A firm that rents out handling equipment wants a driverless tow robot for warehouses and factories. It must drive up to a loaded wheeled cart, take hold of its frame, tow it and let it go, with nobody walking alongside. Units move between customers, get bumped by carts and pallet trucks, and are repaired overnight by one fitter with hand tools.

The carts stay as they are. Each runs on its own castors and has a cross member 25 to 60 mm thick, with its underside 120 to 330 mm above the floor. Floors are indoors, dry and often dusty.

The robot charges at existing 48 V, 30 A docks. Their two power pins are 150 mm apart, 96 mm above the floor; three signal pins are 86 mm apart, 128.5 mm above it. Parking may be out by 30 mm sideways and 5 mm in height.

Volume is 150 a year, at a selling price of about 40,000 euros. The maker builds special vehicles. It machines, welds, folds, coats and assembles, and buys castings, mouldings, forgings, extrusions, printed parts, springs, rubber, plating and electronics.

| Need | Target or limit |
|---|---|
| Towed cart | 1,000 kg |
| Pull at the coupling, jerks included | 2,000 N |
| Weight resting on the coupling | 25 kg |
| Speed, empty / with cart | 1.5 / 1.0 m/s |
| Stop from 1.0 m/s with full cart | within 2 m |
| Angle between robot and cart | at least 80° each way |
| Ramp / door sill, with cart | 3 % / 8 mm |
| Running time, towing half of it | 8 h |
| Length × width, arm straight | 1,650 × 750 mm |
| Mass | 160 kg |
| Safety | ISO 3691-4 |

---

**Grip comes before power**

The cart carries its own weight, so my load is a pull. I estimate 390 to 490 N to start 1,000 kg with its castors askew, still to be tested. A 600 W motor gives 1.9 Nm; through a 15:1 gearbox at 94 % that is 27 Nm, and on a 150 mm wheel 357 N. Two give 714 N. At 3,000 rpm the wheel turns at 200 rpm, or 1.57 m/s. Power is not the problem. Tyre grip is, because 160 kg leaves little room for ballast.

I put two drive wheels in the middle and a castor at each corner. Fixed drive wheels would hang free in the first dip, so each rides on a swing arm under a spring. The spring pushes with 27 N/mm × 28.5 mm = 770 N, 105 mm from a pivot that is 225 mm from the wheel. That makes 359 N at the wheel, and 440 N with the drive's own weight. A 7 mm dip costs only 41 N of it. The pivot lies behind the axle, 38 mm above the floor, so braking in forward travel presses the wheels down. At a friction of 0.6 the pair pulls about 480 N and brakes with 590 N.

Width settles the drive's form. The gearmotors lie end to end, 229 mm each, and the tyres bring it to 602 mm. That fills the middle, so the battery goes ahead of the axle, where it also balances the arm.

**Where the cart should pull**

A hitch at the tail is the obvious place. But 480 N pulling sideways 400 mm behind the axle turns the robot with 192 Nm, while the tyres can resist with only 2 × 264 N × 0.2785 m = 147 Nm. The cart would steer the robot. The same arm hung from the tail would also bring the length to about 1,880 mm. So the swivel stands 18 mm behind the axle, on a pedestal inside a tower, and the arm reaches out over the body. It turns 90° each way.

I leave the swivel without a motor. The cart steers it, and a 32 Nm power-off brake holds the empty arm. That saves a drive that would have to be pushed backwards in every turn. With the hook at its lowest, 2,000 N acts 0.45 m below the bearings: 900 Nm over 83 mm, or 10.8 kN, and with half the pull 11.8 kN on the lower one. Tapered roller bearings 32007 stand roughly 50 kN at rest.

For the height range, a single drawbar of the same reach would tip the jaw by about 16°, with some 240 mm to cover. A mast would keep it upright, but would have to stand at the tail. I choose two parallel links of 50 × 25 × 2 mm steel tube, 480 mm between pins and 155 mm apart. From -10° to +28° they carry the foot's top from 69 to 377 mm, and the hook's tip passes under 99 mm.

The lift actuator lies between the links. Its worst lever is 122 mm, at the top. There 25 kg, the gripper and the links make about 166 Nm, so it needs 1,360 N of its 2,000. A 2,000 N jerk adds 451 Nm and brings the rod to 5.1 kN, so I specify a brake that holds 6,000 N.

**Holding a cart without carrying it**

A rigid jaw would lever the robot off its castors at every sill. So the gripper hangs on a carriage that slides on two 12 mm rods, 22 mm up and 23 mm down, on springs of 3.4 N/mm together. A coupled cart then feels at most about 80 N from the springs. The gripper also rolls 7° and pitches 3° each way.

The jaw is a fixed hook of wear steel and a rubber pad on a slider, opening from 10 to 76 mm. A 1,500 N actuator stands in the post, with steel on three sides, and pushes the slider through a bell crank. Its screw holds without current. A safety sensor sees the crank only when the jaw has shut on nothing, and only then is 1.5 m/s allowed.

**A body that can be bumped and mended**

At 150 a year, moulds for a body this size would weigh on the price, and a cracked moulding is scrap. I use aluminium panels, 2 mm thick under a 4 mm deck, laser-cut and formed. The centre is one welded shell; the side covers and end skirts unscrew singly. The chassis is a 3 mm folded steel tub. Arms, brackets and cheeks are laser-cut plate, links and yoke arms are sawn tube, and turning and milling are kept mainly for joints, shafts, the jaw and a few housings. The main pivot seats are reamed after welding, so the weld's pull does not reach the pins. The skirts' screw holes are slotted, and those of shell, deck and trays are 2 mm oversize, to suit the welded frame.

I buy the gearmotors, castors, actuators, brake, bearings, scanners, lidar, cameras, computer, safety controller and tilt sensor. The pack is 48 V, 60 Ah. Two scanners at opposite corners, two stop buttons, both wheel encoders and the tilt sensor report to the safety controller. The contacts for the dock are plates, 90 × 18 mm for power and 72 × 15 mm for signals, so a parking error still lands on metal.

Four leads serve the arm. They unplug at the tower's open back, pass round the swivel and run inside the upper link. Those to the gripper hang in a loose jog for its float.

Assembly starts with the chassis, then drives, counterweights and shell. The battery slides in from the front behind a steel bar. Deck and subframe follow, then the two nose weights, and the electronics trays drop in through the deck. The swivel is preloaded on a bench before it goes on; tower, links, carrier and gripper come last. Battery, trays and scanners come out again with the tower in place.

**Check**

The model that follows still lacks thicker link walls around the lift clevises, and filters for the fans' vents. They hold up its release, and so do the weighing of the nose and the other open points below.

- Cart of 1,000 kg: missed on dusty floors and on high frames, to be tested on clean, level floors with low frames. At a friction of 0.4 the tyres pull 330 N, less than a hard start needs. To pull 490 N there, the tyres would have to carry 1,310 N, nearly the robot's whole weight. Even at 0.6 the 480 N fall short of the hardest start, so the tyres need more load there too. A question for the buyer: may it exceed 160 kg, or carts be lighter on dust, ramps and high frames?
- Pull of 2,000 N: missed at the top of the lift, to be tested lower down. I estimate that the gripper's sole yields from 2,550 N, and that the lift clevis welds see 350 MPa locally in a full jerk at the top of the lift. Mild steel would yield there at 225 MPa, so the clevises are of S355. At their thickness that yields at 345 MPa, still just short. The link walls must be thicker around the welds; by how much, and how the upper link then keeps room for its leads, is still to be worked out.
- 25 kg on the coupling: to be tested by weighing the nose. It makes up to 166 Nm about the rear castors, and with the counterweights alone only about 166 Nm would hold the nose down. So two sawn steel blocks of 7.5 kg each stand on the deck under the hood, 0.64 m ahead of the rear castors. They add 94 Nm, which makes 260 Nm. A hard pull on top can still lift the front castors. The computer therefore limits the drives' pull to suit the lift's height, with a margin still to be set by weighing the nose. At full lift, where the 25 kg make 152 Nm, the front castors lift at (166 + 94 - 152) Nm / 0.39 m = 277 N, and less than that is too little to start 1,000 kg or take it up the ramp.
- Speed: met on the level, 1.57 m/s available; 1.0 m/s with a cart is set by the controller, 0.8 m/s at customers with dusty slopes just under 1°, and 0.5 m/s on ramps. Both miss the 1.0 m/s, and I have yet to ask the buyer about them.
- Stop: 579 J / 378 N = 1.5 m at a friction of 0.4, plus reaction time; to be tested. Down a dusty 3 % ramp, 1.0 m/s would take 579 J / (378 + 180 - 341) N = 2.7 m. So a safe tilt sensor on the front tray holds the robot to 0.5 m/s until the cart too is off the ramp. It switches at 1°, between the 0.8° of a sill and the 1.7° of the ramp. It clears with the rear castors still 0.35 m up the ramp and the hook 0.69 m behind them. The wheel encoders then count off 1.1 m and the length of the longest cart, which is set at each customer's. Even with half the rolling drag, a stop from 0.5 m/s takes 145 J / (378 + 90 - 341) N = 1.1 m. A dusty slope just under 1° doesn't switch the sensor. From 1.0 m/s it takes 579 J / (378 + 180 - 198) N = 1.6 m, but with half the rolling drag 2.1 m, which is a miss. Customers with such slopes must therefore have 0.8 m/s set with a cart: 371 J / (378 + 90 - 198) N = 1.4 m.
- Angle: met, 90°.
- Ramp: missed at a friction of 0.6 and on high frames, to be tested on clean floors with low ones. The slope takes 341 N and rolling about 180 N, which needs a friction of 0.66.
- Sill: the travel is there, 10 mm at the wheels and 22 mm at the gripper; the pull over it is missed from a standstill: half the cart on even 200 mm castors needs 4,905 N × 39.2 / 92 = 2,090 N. Whether a run-up carries it over within 2,000 N must be worked out, then tested.
- Running time: to be tested. 0.9 × 2,880 Wh / 310 W = 8.4 h, which leaves only 5 % for ramps and an ageing battery. Beyond that, 8 h need a larger pack or a charge in between, a choice for the buyer.
- Size: met, about 1,480 × 658 mm over screw heads, with the links level.
- Cart frames: met. The jaw's 10 to 76 mm covers 25 to 60, and the foot's 69 to 377 mm covers 120 to 330. Frames under 20 mm must stay out, since they can pass for an empty jaw.
- Docks: to be tested. Every pin lands on its contact. A signal pin may meet one of the screws there, so these are sunk flush; button heads would stand 1.65 mm proud.
- Mass: to be tested on the scales. With the nose weights the pieces add up to about 158 kg, which I use for every load here. The cables add about 2 kg by estimate, which brings it to 160 kg. That is too near the limit for an estimate. Thicker link walls will exceed it, so other pieces must get lighter.
- ISO 3691-4: not shown. Each safety function's performance level must be worked out, then tested.
- Price: not costed; quotes and hours must be added up before release. Formed sheet, the undriven swivel and bought drives serve it.
- Bumps, dust and overnight repair: not shown. Knocks and a timed repair are to be tried, and the fans' vents need filters, which aren't in the model yet.

Two more points stay open. The narrow jaw holds only about 115 Nm of twist by estimate, so heavy carts want wide turns; how wide must be worked out and put to the buyer. And at full lift the carrier reaches 877 mm and stands in the lidar's view to the rear, so the computer must steer without that sector, still to be tested.

design.py (build123d, millimetres) builds the pieces and their assembly, and ends with product, the parts list, where each made piece names the folder of its shop programs. Its other words: bodies: what moves as one, the first standing still; joins: how the copies of a body hold; joints: a tree, each at 0 in the pose drawn; stops: copies that meet at the end of a range; loops: pins that close a linkage; couples: gears, screws, belts and cables; rolls: how it runs on the floor; springs: their two ends; cables: drawn only; order: each copy with the way it comes from, and how far; show: about six seconds of the product at work; along: threaded on before the wire is fixed; yearly: how many are made in a year; spec: the ratings, loads, sizes and flows of such a product; drives: what moves each axis; tools: tool points with their payload; unit: two parts of one bought reducer or screw. Part 1 of 6:

FILE: design.py
"""Autonomous tow robot for carts of 1,000 kg: differential base, top module, sensor tower, parallel-link drawbar and gripper.

The robot's front is at -x, its left side at -y. The drive axle lies over the origin.
"""
import math
from functools import cache

from build123d import *


# ---- Fasteners
PITCH = {3: 0.5, 4: 0.7, 5: 0.8, 6: 1, 8: 1.25, 10: 1.5}
CLEAR = {3: 3.4, 4: 4.5, 5: 5.5, 6: 6.6, 8: 9, 10: 11}
CAP_HEAD = {3: (5.5, 3, 2.5), 4: (7, 4, 3), 5: (8.5, 5, 4), 6: (10, 6, 5), 8: (13, 8, 6), 10: (16, 10, 8)}  # ISO 4762: across, high, key
BUTTON_HEAD = {3: (5.7, 1.65, 2), 4: (7.6, 2.2, 2.5), 5: (9.5, 2.75, 3), 6: (10.5, 3.3, 4), 8: (14, 4.4, 5), 10: (17.5, 5.5, 6)}  # ISO 7380
CLINCH = {4: (7.9, 2, 5.4), 5: (8.7, 2, 6.4), 6: (11, 4, 8.7)}  # body, height, shank
SUNK_HEAD, RIVET_NUT, STUD_L = {3: (6.72, 2), 6: (13.44, 4)}, {4: 6, 5: 7}, 12  # ISO 10642: across, key; holes of rivet nuts; clinch studs
STANDOFF_D, STANDOFF_H = {3: 4.2, 4: 7.1}, 10
WELD_NUT, WELD_NUT_HOLE = (14, 6.5, 10.4, 0.9), 10.5  # DIN 929 M8: across flats, height, collar, its height; the hole that centres it
SHOULDER_D, SHOULDER_THREAD = 8, 11  # ISO 7379, M6
RUN = 0.04  # play of a pin in its bush
PRESS, STRETCH = 0.02, 1.03  # interference of bearings and keys; rubber sleeves and plugs are 3% off their seats
LEAD = 0.5  # lead-in chamfers
GRIP = 0.04  # interference of the pins' necks and the spacers' spigots
COVER_GAP, WELD_FLOAT = 0.8, 2  # between folded, coated covers; what a screw's hole has to spare across a weldment
PIN_THREAD_L, KEY_SEAT = 14, 2.8

# ---- Body shell
BASE_X, BASE_Y, CORNER_R, SEAM_Y, SKIN = 417.5, 325, 40, 283, 2
SKIRT_Z, LEDGE_Z, SLOT_Z, BAND_Z, DECK_Z, DECK_T = 35, 137, 170, 213, 276, 4
DECK_TOP = DECK_Z + DECK_T
SKIRT_X, SKIRT_Y, SKIRT_R = BASE_X - 10, BASE_Y - 10, CORNER_R - 10
SKIRT_SCREW_Z, SKIRT_SCREW_X, SKIRT_SCREW_Y = 119, (289, 316, 343), (205, 232, 259)
SKIRT_SLOT_Z, SKIRT_TAB_Y, SKIRT_TAB_W, SKIRT_TAB_H = 133, 265, 18, 4
WAIST_X, WAIST_Y, WAIST_CUT = 352, 274, 89
BAY_X, BAY_Y, BAY_CUT = 335, 250, 70  # opening of the ledge plate
VENT_Y, VENT_Z, VENT_PITCH, VENT_ROW, VENT_COLUMNS, VENT_GAPS = 218, 192, 10.6, 9, 37, (18, 22, 26)
VENT_FIXING_Y = [VENT_Y - k * VENT_PITCH for k in VENT_GAPS]
WAIST_FIXING_X = (-4, 29, 187)
LIGHT_Z, LIGHT_H, END_LIGHT, SIDE_LIGHT, LIGHT_SCREW = 159, 8, 212, 318, 11
BAND_FLANGE, DECK_SCREW_IN, DECK_SCREW_X, DECK_SCREW_Y = 24, 14, 170, (95, 265)
HATCH_X, HATCH_SCREW_X, HATCH_SCREW_Z = 131, 118, 228
STOP_X, STOP_Z, RECESS_W = 310, 244, 76
STOP_HOLE, PUSH_HOLE = 22.3, 19.2  # IEC 60947-5-1 panel holes
RIGHT_PANEL_X = (-65, -10, 35, 80)  # isolator, charging socket, service socket, brake release
CHARGER_D, POLE_X, POLE_D, POLE_SEAT, POLE_PROUD = 30, 6, 4, 8, 4  # depth of the charging socket's insulator, and its two poles
CAMERA_W, CAMERA_H, CAMERA_D, CAMERA_SCREW, CAMERA_Z = 124, 29, 26, 47.5, 254
CAMERA_PORT_D = 14
SCANNER_X, SCANNER_Y, SCANNER_W, SCANNER_TOP = -355, -268, 80, 203
SCANNER_FEET, SCANNER_Z, SCANNER_HOLE, SCANNER_GATE = ((-28, -22), (-28, 28), (20, -28)), 126, 94, 57  # it slides out sideways, over its bracket's lip
LEVELLER_D, LEVELLER_L, WIDE_WASHER_T = 10, 25, 2
GUARD_W, GUARD_T, GUARD_SCREWS, GUARD_SEAM = 100, 8, ((-30, 30), (30, -30)), -28
BLOCK_W, BLOCK_H, BLOCK_T, BLOCK_Z = 276, 63, 12, 111.5
BLOCK_SCREW_Y, BLOCK_SCREW_Z, BLOCK_SINK_D = 130, 22, 10
BLOCK_PITS = [(s * (BLOCK_SCREW_Y - 2), 0, 5.2) for s in (-1, 1)] + [(s * 14, -BLOCK_SCREW_Z, 7.2) for s in (-1, 1)]  # x, y, diameter
SIGNAL_W, SIGNAL_H, SIGNAL_T, SIGNAL_Y, SIGNAL_Z, SIGNAL_SCREW = 72, 15, 3, 86, 17, 22.5
POWER_W, POWER_H, POWER_T, POWER_Y, POWER_Z, POWER_STUD = 90, 18, 4, 75, -15.5, 25
CONTACT_R, CONTACT_PROUD = 3, 1
CONTACT_SLEEVE = (8, 14, 4)  # shank, flange, flange thickness
POWER_LUG, SIGNAL_LUG = (5, 12, 1.5, 8, 22), (3, 6, 0.5, 4, 13)  # ring terminals: screw, width, thickness, barrel, length
FAN_Y, FAN_Z, FAN_W, FAN_D, FAN_SCREW, FAN_RIM, GASKET_T = (125, -115), 207, 60, 25, 25, 36, 11

# ---- Chassis
TUB_X, TUB_Y, TUB_Z, TUB_T, TUB_TOP_X, TUB_FLANGE_Y = 395, 170, 24, 3, 300, 205
FLOOR_Z = TUB_Z + TUB_T
PLATE = 4  # brackets, yoke and carrier
CASTOR_X, CASTOR_Y, CASTOR_H, CASTOR_D, CASTOR_TRAIL = (-305, 340), 245, 100, 75, 20
CASTOR_PLATE, CASTOR_SCREW = (67, 85), (25, 35)  # holes 50 x 70, clear of the fork
OUTRIGGER_X, OUTRIGGER_W, OUTRIGGER_Z, SHELL_SCREW_Y = (120, -190), 60, SLOT_Z - SKIN, 260
BATTERY_X, BATTERY_L, BATTERY_W, BATTERY_H, BATTERY_PLAY = -243, 258, 280, 105, 1  # slides out under the front ledge
BATTERY_STOP, BATTERY_STOP_L, BATTERY_STOP_Y, STRAP_X, STRAP_W = 21, 40, 42, -295, 100
BATTERY_PLUG = (14, 70, 120)  # plugs on its front: depth, from y, to y
NOSE_Z, GAP_Y = FLOOR_Z + BATTERY_H + BATTERY_PLAY + TUB_T, 154  # top of the tub's ends; middle of the gaps beside the battery
GATE_T, GATE_H, GATE_Y, GATE_Z, GATE_ACCESS, LUG_T = 25, 50, 280, 62, 11, 10
TUB_WINDOWS = ((20, 230, 182, 256), (-270, -20, 182, 256), (72, 190, 46, 116), (-230, -72, 46, 116), (265, 370, 42, 86))  # in both walls: from x, to x, from z, to z
BRACKET_TOP, END_RIB_Y, END_RIB_TOE = CASTOR_H + PLATE, 222, 8  # the end wall runs out over both rear castor brackets, as a rib
END_WINDOW = (-145, 145, 42, 110)  # from y, to y, from z, to z
WEIGHT_X, WEIGHT_Y, WEIGHT_T, WEIGHT_BOLT_X = (-398, -310, -240), 222, 15, (-322, -262)  # front, shoulder and rear of the counterweight
TRAY_X, TRAY_Y, TRAY_Z, TRAY_T, TRAY_SCREW_IN = ((-235, 80), (110, 290)), 145, 150, 3, 10  # both trays lift out through the deck
TRAY_TOP, DECK_HOLE = TRAY_Z + TRAY_T, (-258, 295, 164)
BOARD_X, BOARD_Y, BOARD_L, BOARD_W, BOARD_T, BOARD_HOLE_IN = 200, -90, 140, 90, 1.6, 5
BOARD_PLUGS = {"logic": (-50, 37), "can in": (-28, 37), "can out": (-6, 37), "encoder": (16, 37), "brake": (50, 37), "supply": (-50, -37), "lift": (-6, -37), "gripper": (38, -37)}
UNITS = {  # middle x, y, underside z; length, width, height; fins, sockets, terminals
    "Motor drive": (135, 0, FLOOR_Z, 130, 150, 40, 8, 7, 5),
    "Brake resistor": (135, -103, FLOOR_Z, 110, 40, 22, 0, 0, 1),
    "Drive contactor": (300, -95, FLOOR_Z, 56, 56, 58, 0, 1, 4),
    "Precharge unit": (340, -145, FLOOR_Z, 40, 30, 30, 0, 0, 3),
    "Charge contactor": (-72, 95, FLOOR_Z, 56, 56, 58, 0, 1, 3),
    "Return bar": (-72, 0, FLOOR_Z, 56, 24, 24, 0, 0, 5),
    "Converter 24 V": (315, 55, FLOOR_Z, 90, 130, 40, 8, 4, 0),
    "Converter 12 V": (-72, -102, FLOOR_Z, 56, 72, 40, 4, 2, 0),
    "Light controller": (170, 142, FLOOR_Z, 40, 36, 24, 0, 0, 4),
    "Sounder": (340, 142, FLOOR_Z, 40, 36, 26, 0, 0, 1),
    "Computer": (-28, 82, TRAY_TOP, 170, 120, 58, 10, 8, 0),
    "Safety controller": (-55, -105, TRAY_TOP, 120, 70, 90, 0, 6, 11),
    "Inertial sensor": (0, -35, TRAY_TOP, 36, 36, 16, 0, 1, 0),
    "Main fuse": (-195, 90, TRAY_TOP, 50, 30, 32, 0, 0, 3),
    "Branch fuse": (-195, 30, TRAY_TOP, 30, 22, 22, 0, 0, 2),
    "Arm relay": (49, -95, TRAY_TOP, 36, 60, 70, 0, 0, 3),
    "Network switch": (200, 105, TRAY_TOP, 110, 70, 28, 0, 6, 0),
    "Terminal block": (200, 5, TRAY_TOP, 130, 36, 24, 0, 0, 10),
    "Tilt sensor": (-190, -105, TRAY_TOP, 36, 36, 20, 0, 0, 0),
    "Radio": (-310.5, 0, DECK_TOP, 74, 84, 25, 0, 3, 0),
}
EAR, EAR_T, SOCKET_H, TERMINAL_H = 12, 2, 3, 6

# ---- Drives, with |y| of each face
WHEEL_D, HUB_D, WHEEL_Y, WHEEL_W = 150, 120, 256, 45
AXLE_Z = WHEEL_D / 2
# The swing arms lead from a low pivot behind the axle, so braking presses the wheels down. Long arms on soft springs keep their load in a dip.
PIVOT_X, PIVOT_D, SWING, SWING_Y, SWING_T, SWING_R = 225, 20, 2.5, 235, 10, 46
PIVOT_BAR, PIVOT_FLOAT, THRUST_WASHER = 22, 0.5, (PIVOT_D + 0.1, 28, 2)  # each arm floats between a washer on the shaft's shoulder and one on its end
PIVOT_Z = FLOOR_Z + PIVOT_BAR / 2  # the shaft is clamped down on the tub's floor
SADDLE_Y, SADDLE_T, SADDLE_SCREW, SADDLE_GAP = 152, 15, 17, 0.3
PIVOT_BUSH = (PIVOT_D, 26, 22, 32, 3)  # ISO 2795: bore, outside, seat length, flange, flange thickness
SLEEVE_D, SLEEVE_L = 34, 66
PIVOT_END = SWING_Y + SWING_T + PIVOT_BUSH[4] + PIVOT_FLOAT / 2
PIVOT_SHOULDER = PIVOT_END - SLEEVE_L - 2 * PIVOT_BUSH[4] - PIVOT_FLOAT - THRUST_WASHER[2]
SWING_WINDOW = (64, 160, 84, 104)  # from x, to x, from z, to z
SPRING_X, SPRING_Y, SEAT_Z, SPRING_D, SPRING_WIRE, SPRING_COILS, SPRING_FREE = OUTRIGGER_X[0], 202, 52, 40, 5, 5.5, 98.5
SPRING_L, SPRING_TRAVEL, SPRING_ROD, SEAT_HOLE = 70, 5, 10, 14  # a nut on the rod winds the spring down to its length
DROOP_GAP = 4  # under the arm's seat: the rubber washer bears the spring while the motor is still clear of the tub's floor
GEAR_RATIO, GEAR_D, GEAR_L, GEAR_PILOT, GEAR_PCD, GEAR_SHAFT, GEAR_SHAFT_L = 15, 80, 77, 60, 70, 20, 69
MOTOR_D, MOTOR_L, MOTOR_BRAKE_L, MOTOR_ENCODER_L = 74, 100, 34, 18
WHEEL_BEARING, WHEEL_BEARING_Y = (35, 55, 10), 260  # 6907-2RS
SPINDLE_D, SPINDLE_T, SPINDLE_BORE = 84, 8, 22
HUB_FLOAT, KEY_W, KEY_L = 0.3, 6, 20  # the end washer seats on the shaft and leaves the hub this play; DIN 6885 B
HUB_FACE_Y = SWING_Y + GEAR_SHAFT_L - HUB_FLOAT
HUB_HOLES, HUB_HOLE_PCD, HUB_HOLE_D, HUB_HOLE_DEPTH = 8, 88, 22, 30  # blind, from the inner side

# ---- Top module and tower
MODULE_FRONT, MODULE_REAR, MODULE_Y, MODULE_R, MODULE_SEAM = -364, 306, 250, 33, -190
MODULE_SLOT_X, MODULE_FLANGE, MODULE_SCREW_X = (-221, -95, 21, 148), 24, (-270, -120, 40, 220)
LAP_Z, WALL_TOP, LID_Z, HOOD_Z, STEP_X = 347, 357, 362, 402, -177
LID_KNEE, LID_TAIL, TAIL_Z = 173, 268, 334
RAIL, RAIL_WALL, RAIL_X, RAIL_Y, RAIL_BOLT_X, CROSS_X, CROSS_WALL = 40, 2, 275, 188, 240, (-152, -80), 3
RAIL_TOP = DECK_TOP + RAIL
LID_POST_X, HOOD_POST_X = (-120, 140), (-262, -195)
ANTENNA_X, ANTENNA_Y, ANTENNA_H = -329, 108, 164
NOSE_WEIGHT_X, NOSE_WEIGHT_Y, NOSE_WEIGHT, NOSE_BOLT_Y = -318, 168.5, (80, 110, 110), 30  # on the deck, between the module's wall, the rails and the antennas' leads
TOWER_Y, TOWER_KNEE, TOWER_TOP, TOWER_BACK, HEAD_Z, HEAD_X = 87, 628, 723, -62, 645, 76
SLOPE_X = STEP_X + TOWER_TOP - TOWER_KNEE
PUSH_Z, TOWER_SCREW_X, TOWER_SCREW_Z = (574, 607), (-145, -85), 385
PEDESTAL_X, PEDESTAL_T, PEDESTAL_CAP, PEDESTAL_PLAY, RISER_X = -172, 5, 10, 0.5, -116
PEDESTAL_WINDOW = (110, 90)  # in its front wall, which the arm's moment passes by
RISER_HOLE = (58, 68)  # for the cables, through cap and flange between their bolts
PLINTH_X, PLINTH_L, PLINTH_W, PLINTH_H, PLINTH_R, PLINTH_ROOF = 0, 152, 160, 40, 10, 8
PLINTH_POCKETS, PLINTH_SCREW, PLINTH_NOTCH, LIDAR_DOWEL = ((108, 148), (140, 112)), (62, 66), (20, 4, 3), 44  # notch: width, depth, height
LIDAR_LEAD_X, LIDAR_LEAD_D, HARNESS_D = -34, 16, 20  # cable holes
# The arm's four leads unplug on the tower's open back wall, in two staggered rows
ARM_SOCKET_Y, ARM_SOCKET_Z, ARM_SOCKET_PITCH = 10, (570, 532), 36
ARM_SOCKET, ARM_PLUG = (12, 14, 18), (15, 4, 24, 24)  # M12 x 1: thread, its length, body's length; plug: across, from the wall, to its elbow, elbow to lead
SOFFIT_SCREW_X, SOFFIT_SCREW_Y = (30, 56), 74
LIDAR_D, LIDAR_BASE, LIDAR_WINDOW, LIDAR_CAP = 103, 24, 41, 16

# ---- Swivel
SWIVEL_X, SWIVEL_RANGE = 18, 90
FLANGE_D, FLANGE_Z, FLANGE_T, TONGUE_X, TONGUE_W = 172, 469, 15, -168, 156
FLANGE_BOLT_X, FLANGE_BOLT_Y = (-150, -84), 50
HOUSING_D, HOUSING_TOP, FOOT_D, FOOT_Z, FOOT_PCD, FOOT_SINK_D = 76, 588, 116, 455, 94, 14
SWIVEL_BEARING, SWIVEL_BEARING_Z, SEAL_D, SEAL_H = (35, 62, 18), (479, 562), 45, 7  # 32007
LOCKNUT_H, COLLAR_H, SHAFT_END_D, SHAFT_PCD, SHIM_T = 11, 9, 30, 20, 0.5
COLLAR_Z = SWIVEL_BEARING_Z[0] - COLLAR_H
YOKE_DOWEL_D, YOKE_DOWEL_L, YOKE_DOWEL_DEPTH, YOKE_PIN_D, YOKE_PIN_L = 10, 28, 15, 5, 26  # a pilot on the axis at each end, and one spring pin
BRAKE_D, BRAKE_H, BRAKE_PCD, BRAKE_KEY = 116, 42, 104, (8, 20, 437)  # key: width, length, height of its middle
COVER_D, COVER_WALL, COVER_Z, COVER_HOLE_D, COVER_HOLE_Z = 136, 8, 409, 20, 438
BUFFER_D, BUFFER_H, BUFFER_R, STOP_DOWEL_D, STOP_PLATE_T = 16, 13, 78, 12, 10
YOKE_Z, YOKE_TOP, YOKE_WEB, YOKE_Y, YOKE_TUBE, YOKE_WALL = 381, 611, 90, 45, 20, 2
YOKE_ARMS = {"upper": (50, 74), "lower": (70, 74)}  # width, length of the upright
BUFFER_ANGLE = SWIVEL_RANGE + math.degrees(math.asin((YOKE_ARMS["lower"][0] + BUFFER_D) / 2 / BUFFER_R))
YOKE_NOSE, YOKE_BOSS_D, YOKE_BOSS_BORE, YOKE_BOSS_SINK, UPRIGHT_SCREW_Z = 28, 44, 31, 7, (545, 583)
YOKE_BOSS_L = YOKE_TUBE + 1.5  # stands out of its tube, to be faced after welding
SHAFT_TOP, SHAFT_BOTTOM = YOKE_TOP - YOKE_BOSS_L, YOKE_Z + YOKE_BOSS_L + SHIM_T
ENCODER_D, ENCODER_PCD, COUPLING_Z = 58, 42, 620
DOWEL_THREAD, DOWEL_MOUTH = 10, (6.4, 1.2)  # ISO 8735: depth of the thread; its counterbore, which takes the stub's run-out
STUB_D, STUB_Z, STUB_THREAD = 8, YOKE_TOP - YOKE_BOSS_SINK - 9, 8  # in the upper pilot's own thread

# ---- Arm
PIN_X, PIN_Z, LINK_GAP, LINK_L, LINK_ANGLE = 132, 412, 155, 480, 12.5
LIFT_RANGE = (-10 - LINK_ANGLE, 28 - LINK_ANGLE)  # 309 of height for 93 of the actuator's stroke
LINK_W, LINK_H, LINK_WALL, LINK_END, BOSS_D, PIN_D = 50, 25, 2, 9, 30, 16
LINK_BUSH = (PIN_D, 22, 17, 28, 3)  # ISO 2795
PIN_WASHER_D, PIN_WASHER_T, SIDE_PLAY = 26, 1.5, 0.3
LINK_SLOT_X, LINK_SLOT, LINK_LEAD, LINK_LEAD_D, LINK_CLIP_X = (75, 372), (50, 20), (248, 8), HARNESS_D, 425
SPACER_D, SPACER_SPIGOT = 28, 22
OUTER_PIN_D = PIN_D - 0.02  # the spacers' bores close as their spigots are pressed into the cheeks
CLEVIS_W, CLEVIS_L, CLEVIS_H, CLEVIS_ROOT, EYE_W, FORK_GAP = 34.6, 22, 25.5, 14, 16, 16.4
LOWER_CLEVIS_X, UPPER_CLEVIS_X, CLEVIS_SPIGOT = 168, 440, 20
LIFT_MOTOR_Z, LIFT_GEAR_END, LIFT_MOTOR_END, LIFT_TUBE_END, LIFT_CAP, LIFT_ROD_D = 41, 70, 150, 225, 12, 20
CARRIER_Y, CHEEK_T, CARRIER_FRONT, CARRIER_REAR, CARRIER_TOP, CARRIER_BOTTOM = 72, 6, -7, 27, 240, -313
CARRIER_IN = CARRIER_Y - CHEEK_T
CROSS_BARS, CROSS_BAR_H = ((CARRIER_FRONT, 67), (CARRIER_REAR - PLATE, 153)), 28
CART_CAMERA_Z, HEAD_PLATE_X, HEAD_SCREW = 211, 3, (59, 17)
BRIDGE_X, BRIDGE_ANCHOR, BRIDGE_TOP, BRIDGE_FLANGE = 9, (28, -58), -36, 22
CHEEK_CLIP, CHEEK_SPARE_X = (12, 118), 22

# ---- Float: the gripper's carriage slides on two upright rods in the carrier, and hangs in mid-travel on the return springs
GUIDE_X, GUIDE_Y, GUIDE_D, GUIDE_PLAY, FLOAT_RANGE = 11, 53, 12, 0.08, (-23, 22)
GUIDE_SLEEVE_D, GUIDE_SLEEVE_L, GUIDE_SLEEVE_Z = 20, 100, -225
WRAPPED_BUSH = (12, 14, 16, 20, 1)  # ISO 3547, steel-backed PTFE
GUIDE_LUG_T, GUIDE_LUG_REAR, GUIDE_TIE_REAR = 10, 22, 4
GUIDE_FLOOR, GUIDE_ROOF = (GUIDE_SLEEVE_Z + s * (GUIDE_SLEEVE_L / 2 + WRAPPED_BUSH[4]) + travel for s, travel in zip((-1, 1), FLOAT_RANGE))
GUIDE_Z, GUIDE_L = GUIDE_FLOOR - GUIDE_LUG_T, GUIDE_ROOF - GUIDE_FLOOR + 2 * GUIDE_LUG_T + 1  # its top washer stays clear of the welded lug

# ---- Gripper, from the front of its block on the roll axis
ROLL_X, ROLL_Z, ROLL_D, ROLL_RANGE = 22, -254, 25, 7
ROLL_BUSH, ROLL_FLOAT = (ROLL_D, 32, 21.5, 39, 3.5), 0.5  # ISO 2795
ROLL_PLATE_X, ROLL_PLATE_T, ROLL_SPIGOT, ROLL_BUFFER = 7, 8, 20, (27, 43)
ROLL_BUFFER_D, ROLL_STOP_D = 15, 11
ROLL_BLOCK_L, ROLL_BLOCK_Y, ROLL_BLOCK_Z = 66, 38, (-22, 32)
# The sole pitches on two trunnions in the roll block. A screw's head in a wide hole of each wall is the stop, and a spring holds the empty gripper level.
PITCH_X, PITCH_RANGE, PITCH_STOP = ROLL_BLOCK_L / 2, 3, (30, 38)  # stop: radius, angle
PITCH_STOP_HOLE = round(CAP_HEAD[8][0] + 2 * PITCH_STOP[0] * math.sin(math.radians(PITCH_RANGE)), 1)
TRUNNION_D, TRUNNION_HEAD, TRUNNION_T, TRUNNION_SEAT, TRUNNION_PLAY = 16, 22, 3, 8, 0.5
LEVEL_X, LEVEL_D, LEVEL_WIRE, LEVEL_COILS, LEVEL_FREE, LEVEL_LUG_W = (17, 67), 11, 1.6, 18, 46.5, 20
PILLAR_X, PILLAR_Y, PILLAR_D, PILLAR_BORE, PILLAR_L = 29, 22, 14, 8, 100
ANCHOR_X, ANCHOR_Y, ANCHOR_Z, ANCHOR_L, ANCHOR_T = 3, 21, 119, 12, 3
RETURN_D, RETURN_WIRE, RETURN_COILS, RETURN_FREE, RETURN_HOOK = 11.5, 1.5, 30, 63.5, 4.7
POST_X, POST_D, POST_Y, POST_T, POST_TOP, POST_PIN_Z = 78, 38, 46, 3, 329, 306
POST_TAB, POST_SCREW = (9, 121, 134), (-24, 290)  # reach, from z, to z; y, z
SOLE_Y, SOLE_Z, SOLE_X = POST_Y - POST_T, -30, (14, 252)
CRANK_X, CRANK_Z, CRANK_PIN_D, CRANK_IN, CRANK_OUT = 143, 37, 12, (50, 150), (45, 245)  # arms: length, angle
CRANK_BUSH, CRANK_HUB_D = WRAPPED_BUSH, 22
CART_SWITCH, CART_SWITCH_D, CART_SWITCH_L, CART_SWITCH_GAP = (30, 345), 12, 50, 2  # radius and angle from the crank's pin: the crank covers it only when the jaw has shut on nothing
POST_CLEVIS_T, POST_CLEVIS_BACK = 20, 10
COUPLER_L, COUPLER_H, COUPLER_EYE_D, SLIDER_PIN_Z, CLAMP_RANGE = 132, 12, 18, 17, (-6, 60)  # the empty jaw shuts well past the thinnest frame, to the actuator's limit switch
CLAMP_MOTOR_D, CLAMP_MOTOR_END, CLAMP_TUBE_D, CLAMP_TUBE_END, CLAMP_ROD_D = 36, 115, 28, 212, 16
BAR_X, BAR_W, BAR_H, BAR_BOLT_X, BAR_BOLT_Y = (198, 376), 50, 20, (205, 241), 18
BAR_POCKETS, BAR_ROOF = ((204, 246, 11), (251, 311, 19)), 5  # from beneath: from x, to x, half width
BAR_Z = SOLE_Z + PLATE
BAR_TOP = BAR_Z + BAR_H
HOOK_X, HOOK_T, HOOK_TOP, HOOK_TIP, HOOK_BOLT_X, HOOK_POCKET = 372, 8, 24, 421, (330, 354), 7
SLIDER_Y, SLIDER_LEGS, SLIDER_FACE, SLIDER_TOP, SLIDER_NOSE, SLIDER_LUG = 33, (8, 44), 34, 30, -12, 11
KEEPER_SCREW_X, KEEPER_SCREW_Z, PAD_T, SLIDER_SCREW_Z = (16, 36), -30, 4, (25, 16)
FEELER_Y, FEELER_Z, FEELER_L, FEELER_PROUD, FEELER_NUT_H, FEELER_POCKET = 26, -7, 30, 2.5, 4, 20  # level with the cart's frame; the sensing face lies 1.5 behind the pad's
PAD_Y, LAND_Y, LAND_H = 16, 20, 3.5  # a land on each side of the pad stands 1 ahead of the sensors, and bears a frame that twists in the jaw
SLIDER_BED, SLIDER_FOOT = BAR_TOP - SLIDER_PIN_Z + 0.05, BAR_Z - SLIDER_PIN_Z + 3
SPLITTER_Y, SPLITTER_Z, SPLITTER_L = -30, 190, 60

# ---- Places. A screw's place is under its head, with z pointing out of the work.
UP, DOWN, LEFT, RIGHT, FRONT, REAR = (0, 0, 1), (0, 0, -1), (0, -1, 0), (0, 1, 0), (-1, 0, 0), (1, 0, 0)
SIDES, HERE, HALF_TURN, FLIP = (-1, 1), Location(), Rot(0, 0, 180), Rot(180, 0, 0)


def place(x, y, z, way=UP):
    return Plane((x, y, z), RIGHT if way[0] else REAR, way).location


def sideways(x, y, z):
    """A pair of places that face outward, left then right."""
    return [place(x, s * y, z, (0, s, 0)) for s in SIDES]


def polar(r, angle, x=0, y=0):
    return x + r * math.cos(math.radians(angle)), y + r * math.sin(math.radians(angle))


def circle_of(count, d, z, way=UP, start=0):
    return [place(*polar(d / 2, start + k * 360 / count), z, way) for k in range(count)]


def within(frames, places):
    return [f * p for f in (frames if isinstance(frames, list) else [frames]) for p in places]


def raised(places, height):
    return [p * Pos(0, 0, height) for p in places]


def behind(places, depth):
    """Where the nuts of these screws sit."""
    return [p * Pos(0, 0, -depth) * FLIP for p in places]


def aimed(start, end):
    """A frame at start whose x points to end, both in the plane y = 0."""
    return Pos(start) * Rot(0, -math.degrees(math.atan2(end.Z - start.Z, end.X - start.X)), 0)


ENDS = [HERE, HALF_TURN]
SKIRT_SIDE_SCREWS = [place(s * x, -SKIRT_Y, SKIRT_SCREW_Z, LEFT) for s in SIDES for x in SKIRT_SCREW_X]
SKIRT_END_SCREWS = [place(-SKIRT_X, s * y, SKIRT_SCREW_Z, FRONT) for s in SIDES for y in SKIRT_SCREW_Y]
SKIRT_SCREWS = within(ENDS, SKIRT_SIDE_SCREWS + SKIRT_END_SCREWS)
END_LIGHT_SCREWS = [place(-BASE_X, s * (END_LIGHT + LIGHT_SCREW), LIGHT_Z, FRONT) for s in SIDES]
SIDE_LIGHT_SCREWS = [place(s * (SIDE_LIGHT + LIGHT_SCREW), -BASE_Y, LIGHT_Z, LEFT) for s in SIDES]
END_LIGHT_AT, SIDE_LIGHT_AT = place(SKIN - BASE_X, 0, LIGHT_Z, FRONT), place(0, SKIN - BASE_Y, LIGHT_Z, LEFT)
DECK_SCREWS = within(ENDS, [place(DECK_SCREW_IN - BASE_X, s * y, DECK_TOP) for s in SIDES for y in DECK_SCREW_Y] + [place(s * DECK_SCREW_X, DECK_SCREW_IN - BASE_Y, DECK_TOP) for s in SIDES])
HATCH_SCREWS = [place(s * HATCH_SCREW_X, -BASE_Y - SKIN, HATCH_SCREW_Z, LEFT) for s in SIDES]
FAN_STANDOFFS = [place(-WAIST_X, y, VENT_Z, REAR) for y in VENT_FIXING_Y[::2]]
TIE_STANDOFFS = [place(x, -WAIST_Y, VENT_Z, RIGHT) for x in WAIST_FIXING_X[::2]]
EARTH_SCREWS = [place(-WAIST_X, VENT_FIXING_Y[1], VENT_Z, FRONT), place(WAIST_FIXING_X[1], -WAIST_Y, VENT_Z, LEFT)]
FANS = [place(STANDOFF_H + SKIN - WAIST_X, y, FAN_Z, REAR) for y in FAN_Y]
FAN_SCREWS = within(FANS, [Pos(s * FAN_SCREW, s * FAN_SCREW, FAN_D) for s in SIDES])
CAMERA_AT = place(SKIN + CAMERA_D - BASE_X, 0, CAMERA_Z, FRONT)
CAMERA_HOLES = [place(s * CAMERA_SCREW, 0, 0, DOWN) for s in SIDES]
CAMERA_SCREWS = raised(within(CAMERA_AT, CAMERA_HOLES), SKIN)
CAMERA_PORTS = [place(SKIN - WAIST_X, s * CAMERA_SCREW, CAMERA_Z, REAR) for s in SIDES]
SCANNER_AT = Pos(SCANNER_X, SCANNER_Y, SCANNER_Z)
SCANNER_HOLES = [place(x, y, 0, DOWN) for x, y in SCANNER_FEET]
LEVELLERS = within(within(ENDS, [SCANNER_AT]), SCANNER_HOLES)
SCANNER_WASHERS = raised(LEVELLERS, SCANNER_Z - CASTOR_H)
GUARD_AT = Pos(SCANNER_X, SCANNER_Y, BAND_Z)
GUARD_HOLES = [place(x, y, SKIN) for x, y in GUARD_SCREWS]
BLOCK_AT = Plane((-SKIRT_X, 0, BLOCK_Z), LEFT, FRONT).location
BLOCK_SCREWS = [Pos(s * BLOCK_SCREW_Y, t * BLOCK_SCREW_Z, BLOCK_T - 6) for s in SIDES for t in SIDES]
SIGNAL_CONTACTS = [Pos(k * SIGNAL_Y, SIGNAL_Z, BLOCK_T + CONTACT_PROUD - SIGNAL_T) for k in (-1, 0, 1)]
SIGNAL_SCREWS = [Pos(s * SIGNAL_SCREW, 0, SIGNAL_T) for s in SIDES]
POWER_CONTACTS = [Pos(s * POWER_Y, POWER_Z, BLOCK_T + CONTACT_PROUD - POWER_T) for s in SIDES]
POWER_STUDS = [Pos(s * POWER_STUD, 0, POWER_T) for s in SIDES]
SIDE_STOP_AT = place(STOP_X, -WAIST_Y, STOP_Z, LEFT)
ISOLATOR_AT, CHARGER_AT, SERVICE_AT, RELEASE_AT = RIGHT_PANEL = [place(x, WAIST_Y, STOP_Z, RIGHT) for x in RIGHT_PANEL_X]
POLES = [Pos(s * POLE_X, 0, CHARGER_D) for s in SIDES]

CASTORS = [Pos(x, s * CASTOR_Y, CASTOR_H) * turn for x, turn in zip(CASTOR_X, ENDS) for s in SIDES]
CASTOR_AXLE = Pos(CASTOR_TRAIL, 0, CASTOR_D / 2 - CASTOR_H)
CASTOR_SCREWS = within(CASTORS, [place(s * CASTOR_SCREW[0], t * CASTOR_SCREW[1], -PLATE, DOWN) for s in SIDES for t in SIDES])
OUTRIGGERS = [Pos(x, s * TUB_Y, OUTRIGGER_Z) * Rot(0, 0, 90 * (1 - s)) for x in OUTRIGGER_X for s in SIDES]
SHELL_SCREWS = within(OUTRIGGERS, [Pos(0, SHELL_SCREW_Y - TUB_Y, SKIN)])
BATTERY_AT = Pos(BATTERY_X, 0, FLOOR_Z)
BATTERY_STOPS = [*[BATTERY_AT * Pos(BATTERY_L / 2 + BATTERY_PLAY, s * BATTERY_STOP_Y, 0) for s in SIDES], *[BATTERY_AT * Rot(0, 0, s * 90) * Pos(BATTERY_W / 2 + BATTERY_PLAY, 0, 0) for s in SIDES]]
GATE_AT = Pos(BATTERY_X - BATTERY_L / 2 - BATTERY_PLAY, 0, GATE_Z)
GATE_LUGS = [place(0, s * GAP_Y, 0, FRONT) for s in SIDES]
WEIGHT_BOLTS = [Pos(x, s * GAP_Y, NOSE_Z + 2 * WEIGHT_T) for x in WEIGHT_BOLT_X for s in SIDES]
TRAY_SCREWS = [Pos(x, s * (TRAY_Y - TRAY_SCREW_IN), TRAY_TOP) * Rot(0, 0, 90 * (1 - s)) for x0, x1 in TRAY_X for x in (x0 + TRAY_SCREW_IN, x1 - TRAY_SCREW_IN) for s in SIDES]
BOARD_HOLES = [(s * (BOARD_L / 2 - BOARD_HOLE_IN), t * (BOARD_W / 2 - BOARD_HOLE_IN)) for s in SIDES for t in SIDES]
BOARD_STANDOFFS = [Pos(BOARD_X + x, BOARD_Y + y, TRAY_Z) for x, y in BOARD_HOLES]


def unit_screws(level):
    return [Pos(x + s * (length + EAR) / 2, y, z + EAR_T) for x, y, z, length, *_ in UNITS.values() if z == level for s in SIDES]


AXLES = sideways(0, SWING_Y, AXLE_Z)  # on the gearbox's face, z outward
GEAR_SCREWS = circle_of(4, GEAR_PCD, SWING_T + SPINDLE_T, start=45)
SLEEVES = sideways(PIVOT_X, SWING_Y + SWING_T, PIVOT_Z)
SADDLES = [Pos(PIVOT_X, s * SADDLE_Y, PIVOT_Z) for s in SIDES]
SADDLE_SCREWS = [place(s * SADDLE_SCREW, 0, TUB_Z - PIVOT_Z, DOWN) for s in SIDES]
SPRING_SEATS = [Pos(SPRING_X, s * SPRING_Y, SEAT_Z) for s in SIDES]

RAIL_BOLTS = [Pos(s * RAIL_BOLT_X, t * RAIL_Y, DECK_TOP + RAIL_WALL) for s in SIDES for t in SIDES]
LID_POSTS, HOOD_POSTS = ([Pos(x, s * RAIL_Y, RAIL_TOP) for x in xs for s in SIDES] for xs in (LID_POST_X, HOOD_POST_X))
LID_POST_L, HOOD_POST_L = LID_Z - SKIN - RAIL_TOP, HOOD_Z - SKIN - RAIL_TOP
MODULE_SCREWS = [Pos(x, s * (MODULE_Y - 15), DECK_TOP + SKIN) for x in MODULE_SCREW_X for s in SIDES]
ANTENNAS = [Pos(ANTENNA_X, s * ANTENNA_Y, HOOD_Z) for s in SIDES]
NOSE_WEIGHTS = [Pos(NOSE_WEIGHT_X, s * NOSE_WEIGHT_Y, DECK_TOP) for s in SIDES]
NOSE_HOLES = [Pos(0, s * NOSE_BOLT_Y, NOSE_WEIGHT[2]) for s in SIDES]
NOSE_BOLTS = within(NOSE_WEIGHTS, NOSE_HOLES)
TOWER_SCREWS = [p for x in TOWER_SCREW_X for p in sideways(x, TOWER_Y, TOWER_SCREW_Z)]
PUSH_BUTTONS = [place(STEP_X, 0, z, FRONT) for z in PUSH_Z]
TOP_STOP_AT = Pos((STEP_X + SLOPE_X) / 2, 0, (TOWER_KNEE + TOWER_TOP) / 2) * Rot(0, -45, 0)
PLINTH_AT = Pos(PLINTH_X, 0, TOWER_TOP)
PLINTH_SCREWS = [Pos(s * PLINTH_SCREW[0], t * PLINTH_SCREW[1], PLINTH_H - 6) for s in SIDES for t in SIDES]
LIDAR_AT = PLINTH_AT * Pos(0, 0, PLINTH_H)
LIDAR_DOWELS = [Pos(0, s * LIDAR_DOWEL, 0) for s in SIDES]

SWIVEL = Pos(SWIVEL_X, 0, 0)
FLANGE_TOP = FLANGE_Z + FLANGE_T
FLANGE_BOLTS = [Pos(x, s * FLANGE_BOLT_Y, FLANGE_TOP) for x in FLANGE_BOLT_X for s in SIDES]
FOOT_SCREWS = circle_of(6, FOOT_PCD, FOOT_Z + 8.5, DOWN)
BRAKE_SCREWS = circle_of(3, BRAKE_PCD, FOOT_Z - BRAKE_H, DOWN, start=30)
COVER_SCREWS = circle_of(3, COVER_D - COVER_WALL, FLANGE_TOP, start=60)
COVER_HOLES = [Rot(0, 0, a) * place(COVER_D / 2 - 1, 0, COVER_HOLE_Z, REAR) for a in (-112, 180)]
SWIVEL_BUFFERS = [place(*polar(BUFFER_R, s * BUFFER_ANGLE), FLANGE_Z, DOWN) for s in SIDES]
YOKE_ENDS = [place(0, 0, YOKE_TOP), place(0, 0, YOKE_Z, DOWN)]  # outer faces of the yoke's arms, on the axis
YOKE_SCREWS, YOKE_DOWEL, YOKE_PIN = circle_of(2, SHAFT_PCD, -YOKE_BOSS_SINK, start=45), Pos(0, 0, -YOKE_BOSS_SINK), Pos(*polar(SHAFT_PCD / 2, 135), -YOKE_BOSS_SINK)
SHAFT_FACES = [place(0, 0, SHAFT_TOP), place(0, 0, SHAFT_BOTTOM, DOWN)]
SHAFT_PIN = SHAFT_FACES[1] * YOKE_PIN * Pos(0, 0, YOKE_BOSS_SINK)
UPRIGHT_SCREWS = [place(YOKE_WEB - YOKE_TUBE, 0, z, FRONT) for z in UPRIGHT_SCREW_Z]
ENCODER_AT = Pos(SWIVEL_X, 0, HEAD_Z + SKIN)
ARM_SOCKETS = [place(TOWER_BACK - SKIN, ARM_SOCKET_Y + k * ARM_SOCKET_PITCH / 2, ARM_SOCKET_Z[k % 2], FRONT) for k in range(4)]  # lift, gripper, cart camera, cart switch
ARM_PLUGS = [Pos(p.position) * Pos(SKIN, 0, 0) for p in ARM_SOCKETS]
SOFFIT_SCREWS = [place(x, s * SOFFIT_SCREW_Y, HEAD_Z, DOWN) for x in SOFFIT_SCREW_X for s in SIDES]
ENCODER_SCREWS = circle_of(3, ENCODER_PCD, -SKIN, DOWN, start=60)

INNER_PINS = [Pos(PIN_X, 0, PIN_Z + k * LINK_GAP) for k in (0, 1)]
LOWER_LINK, UPPER_LINK = (p * Rot(0, -LINK_ANGLE, 0) for p in INNER_PINS)
OUTER_PINS = [Pos((link * Pos(LINK_L, 0, 0)).position) for link in (LOWER_LINK, UPPER_LINK)]
CARRIER = OUTER_PINS[0]
BOSS_L, SPACER_L = 2 * (YOKE_Y - PLATE - SIDE_PLAY - LINK_BUSH[4]), CARRIER_IN - YOKE_Y + PLATE
LOWER_EYE = LOWER_LINK * Pos(LOWER_CLEVIS_X, 0, LINK_H / 2 + CLEVIS_H)
UPPER_EYE = UPPER_LINK * Pos(UPPER_CLEVIS_X, 0, -LINK_H / 2 - CLEVIS_H)
LIFT_ACTUATOR, LIFT_L = aimed(LOWER_EYE.position, UPPER_EYE.position), (UPPER_EYE.position - LOWER_EYE.position).length
HEAD_SCREWS = [place(HEAD_PLATE_X - SKIN, s * HEAD_SCREW[0], CART_CAMERA_Z + t * HEAD_SCREW[1], FRONT) for s in SIDES for t in SIDES]
CART_CAMERA_AT = place(HEAD_PLATE_X, 0, CART_CAMERA_Z, REAR)
YOKE_CLIP = Pos(56, -18, YOKE_TOP) * Rot(0, 0, 90)
LINK_CLIP = Pos(LINK_CLIP_X, -12, LINK_H / 2) * Rot(0, 0, 90)
LINK_SLOTS, LINK_LEAD_HOLE = [Pos(x, 0, LINK_H / 2) for x in LINK_SLOT_X], place(*LINK_LEAD, -LINK_H / 2, DOWN)
BRIDGE_SCREW_AT = Pos(BRIDGE_X + BRIDGE_FLANGE - 6, 0, BRIDGE_TOP)
CLIPS = [SWIVEL * YOKE_CLIP, UPPER_LINK * LINK_CLIP, CARRIER * place(CHEEK_CLIP[0], -CARRIER_Y, CHEEK_CLIP[1], LEFT) * Rot(0, 0, -90)]

GUIDES = [Pos(GUIDE_X, s * GUIDE_Y, 0) for s in SIDES]
GUIDE_BUSHES = within(GUIDES, [place(0, 0, GUIDE_SLEEVE_Z + s * GUIDE_SLEEVE_L / 2, (0, 0, s)) for s in SIDES])
GUIDE_ENDS = within(GUIDES, [place(0, 0, GUIDE_Z, DOWN), place(0, 0, GUIDE_Z + GUIDE_L)])

GRIPPER = CARRIER * Pos(ROLL_X, 0, ROLL_Z)
ROLL_BUFFERS = [place(ROLL_PLATE_X + ROLL_PLATE_T, s * ROLL_BUFFER[0], ROLL_Z + ROLL_BUFFER[1], REAR) for s in SIDES]
ROLL_END = ROLL_BLOCK_L + ROLL_BUSH[4] + ROLL_FLOAT
TRUNNION_Y = SOLE_Y + TRUNNION_PLAY
TRUNNIONS = sideways(PITCH_X, TRUNNION_Y, 0)
PITCH_STOP_X, PITCH_STOP_Z = polar(*PITCH_STOP, PITCH_X)
PITCH_STOPS = sideways(PITCH_STOP_X, ROLL_BLOCK_Y, PITCH_STOP_Z)
ANCHOR_UNDER = ROLL_BLOCK_Z[1] + PILLAR_L
LEVEL_ANCHORS = [place(x, 0, ANCHOR_UNDER - ANCHOR_L, DOWN) for x in LEVEL_X]
LEVEL_HOOK = RETURN_HOOK
LEVEL_L = LEVEL_X[1] - LEVEL_X[0] + 2 * LEVEL_HOOK
LEVEL_SPRING = GRIPPER * place(LEVEL_X[0] - LEVEL_HOOK, 0, ANCHOR_UNDER - ANCHOR_L / 2, REAR)
PILLARS = [Pos(PILLAR_X, s * PILLAR_Y, ROLL_BLOCK_Z[1]) for s in SIDES]
UPPER_ANCHORS = [place(BRIDGE_X + PLATE + ANCHOR_L, s * BRIDGE_ANCHOR[0], BRIDGE_ANCHOR[1], REAR) for s in SIDES]
LOWER_ANCHORS = [place(ANCHOR_X - ANCHOR_L, s * ANCHOR_Y, ANCHOR_Z, FRONT) for s in SIDES]
RETURN_ENDS = [((GRIPPER * a * Pos(0, 0, -ANCHOR_L / 2)).position, (CARRIER * b * Pos(0, 0, -ANCHOR_L / 2)).position) for a, b in zip(LOWER_ANCHORS, UPPER_ANCHORS)]
RETURN_L = (RETURN_ENDS[0][1] - RETURN_ENDS[0][0]).length + 2 * RETURN_HOOK

RETURN_SPRINGS = [Plane(a, (b - a).cross(Vector(REAR)), b - a).location * Pos(0, 0, -RETURN_HOOK) for a, b in RETURN_ENDS]
CRANK = GRIPPER * Pos(CRANK_X, 0, CRANK_Z)
CRANK_EYES = [polar(*CRANK_IN), polar(*CRANK_OUT)]
ROD_EYE, COUPLER_EYE = (CRANK * Pos(x, 0, z) for x, z in CRANK_EYES)
CRANK_HUB_L = 2 * (SOLE_Y - PLATE - SIDE_PLAY - CRANK_BUSH[4])
SLIDER_X = CRANK_X + CRANK_EYES[1][0] + math.sqrt(COUPLER_L**2 - (SLIDER_PIN_Z - CRANK_Z - CRANK_EYES[1][1]) ** 2)
SLIDER = GRIPPER * Pos(SLIDER_X, 0, SLIDER_PIN_Z)
POST_EYE = GRIPPER * Pos(POST_X + POST_T + CLEVIS_H, 0, POST_PIN_Z)
CLAMP_ACTUATOR, CLAMP_L = aimed(POST_EYE.position, ROD_EYE.position), (ROD_EYE.position - POST_EYE.position).length
BAR_BOLTS = [place(x, s * BAR_BOLT_Y, SOLE_Z, DOWN) for x in BAR_BOLT_X for s in SIDES]
HOOK_BOLTS = [place(x, HOOK_POCKET - BAR_W / 2, BAR_Z + BAR_H / 2, LEFT) for x in HOOK_BOLT_X]
KEEPER_SCREWS = [p for x in KEEPER_SCREW_X for p in sideways(x, SLIDER_Y + SKIN, KEEPER_SCREW_Z)]
FEELERS = [place(SLIDER_LEGS[1] + FEELER_PROUD, s * FEELER_Y, FEELER_Z, REAR) for s in SIDES]
CART_SWITCH_X, CART_SWITCH_Z = polar(*CART_SWITCH, CRANK_X, CRANK_Z)
CART_SWITCH_AT, CART_SWITCH_HOLE = place(CART_SWITCH_X, FORK_GAP / 2 + PLATE + CART_SWITCH_GAP, CART_SWITCH_Z, LEFT), place(CART_SWITCH_X, SOLE_Y, CART_SWITCH_Z, RIGHT)
ANCHOR_SCREW_AT, POST_SCREW_AT = place(ANCHOR_X, 0, ANCHOR_Z, FRONT), place(POST_X, *POST_SCREW, FRONT)
SLIDER_SCREWS = [place(SLIDER_FACE, 0, z, FRONT) for z in SLIDER_SCREW_Z]
SPLITTER_SCREWS = [place(POST_X, SPLITTER_Y, SPLITTER_Z + s * SPLITTER_L / 4, FRONT) for s in SIDES]
CLEVIS_PINS = within([LOWER_EYE, UPPER_EYE, POST_EYE, SLIDER], [place(0, -CLEVIS_W / 2, 0, LEFT)])
CRANK_SCREWS = within([ROD_EYE, COUPLER_EYE], [place(0, -FORK_GAP / 2 - PLATE, 0, LEFT)])
CLEVIS_PIN_L, CRANK_SCREW_L = 35, 25

# ---- Sketches and features that many pieces share
ON, UNDER = (Align.CENTER, Align.CENTER, Align.MIN), (Align.CENTER, Align.CENTER, Align.MAX)


def plan(z=0):
    return Plane.XY.offset(z)


def elevation(y=0):
    """Sketch plane of x and z; it extrudes toward -y."""
    return Plane.XZ.offset(-y)


def section(x=0):
    """Sketch plane of y and z; it extrudes toward +x."""
    return Plane.YZ.offset(x)


def outline(plane, *corners):
    """A polygon; a corner is (u, v), or (u, v, radius) where it is rounded."""
    with BuildSketch(plane) as sketch:
        Polygon(*[c[:2] for c in corners], align=None)
        for u, v, radius in (c for c in corners if len(c) == 3):
            fillet(sketch.vertices().sort_by_distance((u, v, 0))[0], radius)
    return sketch.sketch


def panel(plane, u0, u1, v0, v1, radius=0):
    """A rectangle between these edges."""
    rounded = (radius,) if radius else ()
    return outline(plane, (u0, v0, *rounded), (u1, v0, *rounded), (u1, v1, *rounded), (u0, v1, *rounded))


def folded(plane, t, *corners):
    """The section of a bent sheet that lies to the left of this line. The inside radius is t, or a corner's third number."""
    points = [Vector(*c[:2]) for c in corners]
    lefts = [Vector(a.Y - b.Y, b.X - a.X).normalized() for a, b in zip(points, points[1:])]
    near, far = [], []
    for corner, point, a, b in zip(corners, points, [lefts[0], *lefts], [*lefts, lefts[-1]]):
        across, turn = point + (a + b) * t / (1 + a.dot(b)), a.cross(b).Z
        radius = corner[2] if len(corner) == 3 else t
        bent = abs(turn) > 1e-6
        near.append((point.X, point.Y, radius + t * (turn > 0))[: 2 + bent])
        far.append((across.X, across.Y, radius + t * (turn < 0))[: 2 + bent])
    return outline(plane, *near, *far[::-1])


def profile(*steps):
    """Half the section of a turned piece, from (diameter, z) corners."""
    return outline(Plane.XZ, *[(d / 2, z) for d, z in steps])


def box_section(plane, w, h, wall):
    """EN 10219 hollow section, with corners of twice the wall."""
    with BuildSketch(plane) as sketch:
        RectangleRounded(w, h, 2 * wall)
        RectangleRounded(w - 2 * wall, h - 2 * wall, wall, mode=Mode.SUBTRACT)
    return sketch.sketch


def drill(places, d, depth):
    with Locations(*places):
        Cylinder(d / 2, depth, align=UNDER, mode=Mode.SUBTRACT)


def tap(places, d, depth):
    """A blind thread, drilled three pitches deeper."""
    drill(places, d, depth)
    drill(places, d - PITCH[d], depth + 3 * PITCH[d])


def countersink(places, d, depth):
    """For ISO 10642."""
    with Locations(*places):
        CounterSinkHole(CLEAR[d] / 2, SUNK_HEAD[d][0] / 2, depth, 90)


def cut_through(sketch, depth=1000):
    extrude(sketch, depth, both=True, mode=Mode.SUBTRACT)


def trim_to(sketch):
    extrude(sketch, 1000, both=True, mode=Mode.INTERSECT)


# ---- Chassis
def make_chassis_tub():
    notch = PIVOT_BAR / 2 + 1
    with BuildPart() as tub:
        extrude(folded(section(), TUB_T, (-TUB_FLANGE_Y, DECK_Z - TUB_T), (-TUB_Y, DECK_Z - TUB_T), (-TUB_Y, TUB_Z), (TUB_Y, TUB_Z), (TUB_Y, DECK_Z - TUB_T), (TUB_FLANGE_Y, DECK_Z - TUB_T)), TUB_X, both=True)
        trim_to(outline(elevation(), (-TUB_X, 0), (TUB_X, 0), (TUB_X, BRACKET_TOP), (TUB_X - TUB_T, BRACKET_TOP), (TUB_X - TUB_T, NOSE_Z), (TUB_TOP_X, NOSE_Z, 8), (TUB_TOP_X, DECK_TOP),
                        (-TUB_TOP_X, DECK_TOP), (-TUB_TOP_X, NOSE_Z, 8), (-TUB_X, NOSE_Z, 8)))
        for s in SIDES:
            cut_through(outline(elevation(s * TUB_Y), (-48, 0), (48, 0), (48, 132, 40), (-48, 132, 40)), 22)  # the gearbox swings here
            cut_through(panel(elevation(s * TUB_Y), PIVOT_X - notch, PIVOT_X + notch, 0, PIVOT_Z + notch, notch - 1), 9)
        for window in TUB_WINDOWS:
            cut_through(panel(elevation(), *window, 20))
        cut_through(panel(elevation(), -BASE_X, GATE_AT.position.X + 1, GATE_Z - GATE_H / 2 - 1, GATE_Z + GATE_H / 2 + 1))
        drill(within(SADDLES, SADDLE_SCREWS), CLEAR[6], TUB_T)
        drill([Pos(SPRING_X, s * SPRING_Y, DECK_Z) for s in SIDES], 24, TUB_T)  # for the spring rods' lock nuts
        drill(RAIL_BOLTS, WELD_NUT_HOLE, 12)
        drill([Pos(UNITS["Sounder"][:3])], 26, TUB_T)  # the sounder's mouth
        drill(unit_screws(FLOOR_Z), 4, 6)
    return tub.part


def make_end_wall():
    """Ties the tub's walls and both rear brackets together, against the rear castors."""
    y, foot = TUB_Y - TUB_T, TUB_T + 1
    half = [(y - foot, FLOOR_Z), (y, FLOOR_Z + foot), (y, BRACKET_TOP), (END_RIB_Y, BRACKET_TOP), (END_RIB_Y, BRACKET_TOP + END_RIB_TOE), (TUB_Y, NOSE_Z)]
    with BuildPart() as wall:
        extrude(outline(section(TUB_X - TUB_T), *half, *[(-u, v) for u, v in half[::-1]]), TUB_T)
        cut_through(panel(section(), *END_WINDOW, 20))
    return wall.part


def castor_bracket():
    """The rear right corner: a floor for the castor, two lips for the skirts, and a gusset."""
    x, y, inner, lip = SKIRT_X - SKIN, SKIRT_Y - SKIN, 255, SCANNER_Z - 1
    with BuildPart() as bracket:
        extrude(outline(plan(CASTOR_H), (inner + 2 * PLATE, TUB_Y), (x - 2 * PLATE, TUB_Y), (x - 2 * PLATE, y - 2 * PLATE, 20), (inner + 2 * PLATE, y - 2 * PLATE)), PLATE)
        extrude(folded(section(272), PLATE, (y - 20, CASTOR_H), (y, CASTOR_H), (y, lip)), 88)
        extrude(folded(elevation(276), PLATE, (x - 20, CASTOR_H), (x, CASTOR_H), (x, lip)), 88)
        extrude(folded(elevation(y - 16), PLATE, (inner, 160), (inner, CASTOR_H), (inner + 20, CASTOR_H)), y - 16 - TUB_Y)
        cut_through(outline(section(inner), (TUB_Y + 20, 160), (y, 124), (y, 170)), 10)
        drill(within(ENDS, CASTOR_SCREWS), WELD_NUT_HOLE, 2 * PLATE)  # one set for a front castor, one for a rear one
        drill(SKIRT_SCREWS, 4, SKIN + PLATE)
    return bracket.part


@cache
def make_scanner_bracket():
    with BuildPart() as bracket:
        add(castor_bracket())
        drill(SCANNER_WASHERS, LEVELLER_D, PLATE)
    return bracket.part


@cache
def make_castor_bracket():
    with BuildPart() as bracket:
        add(castor_bracket())
        mirror(about=Plane.XZ, mode=Mode.REPLACE)
    return bracket.part
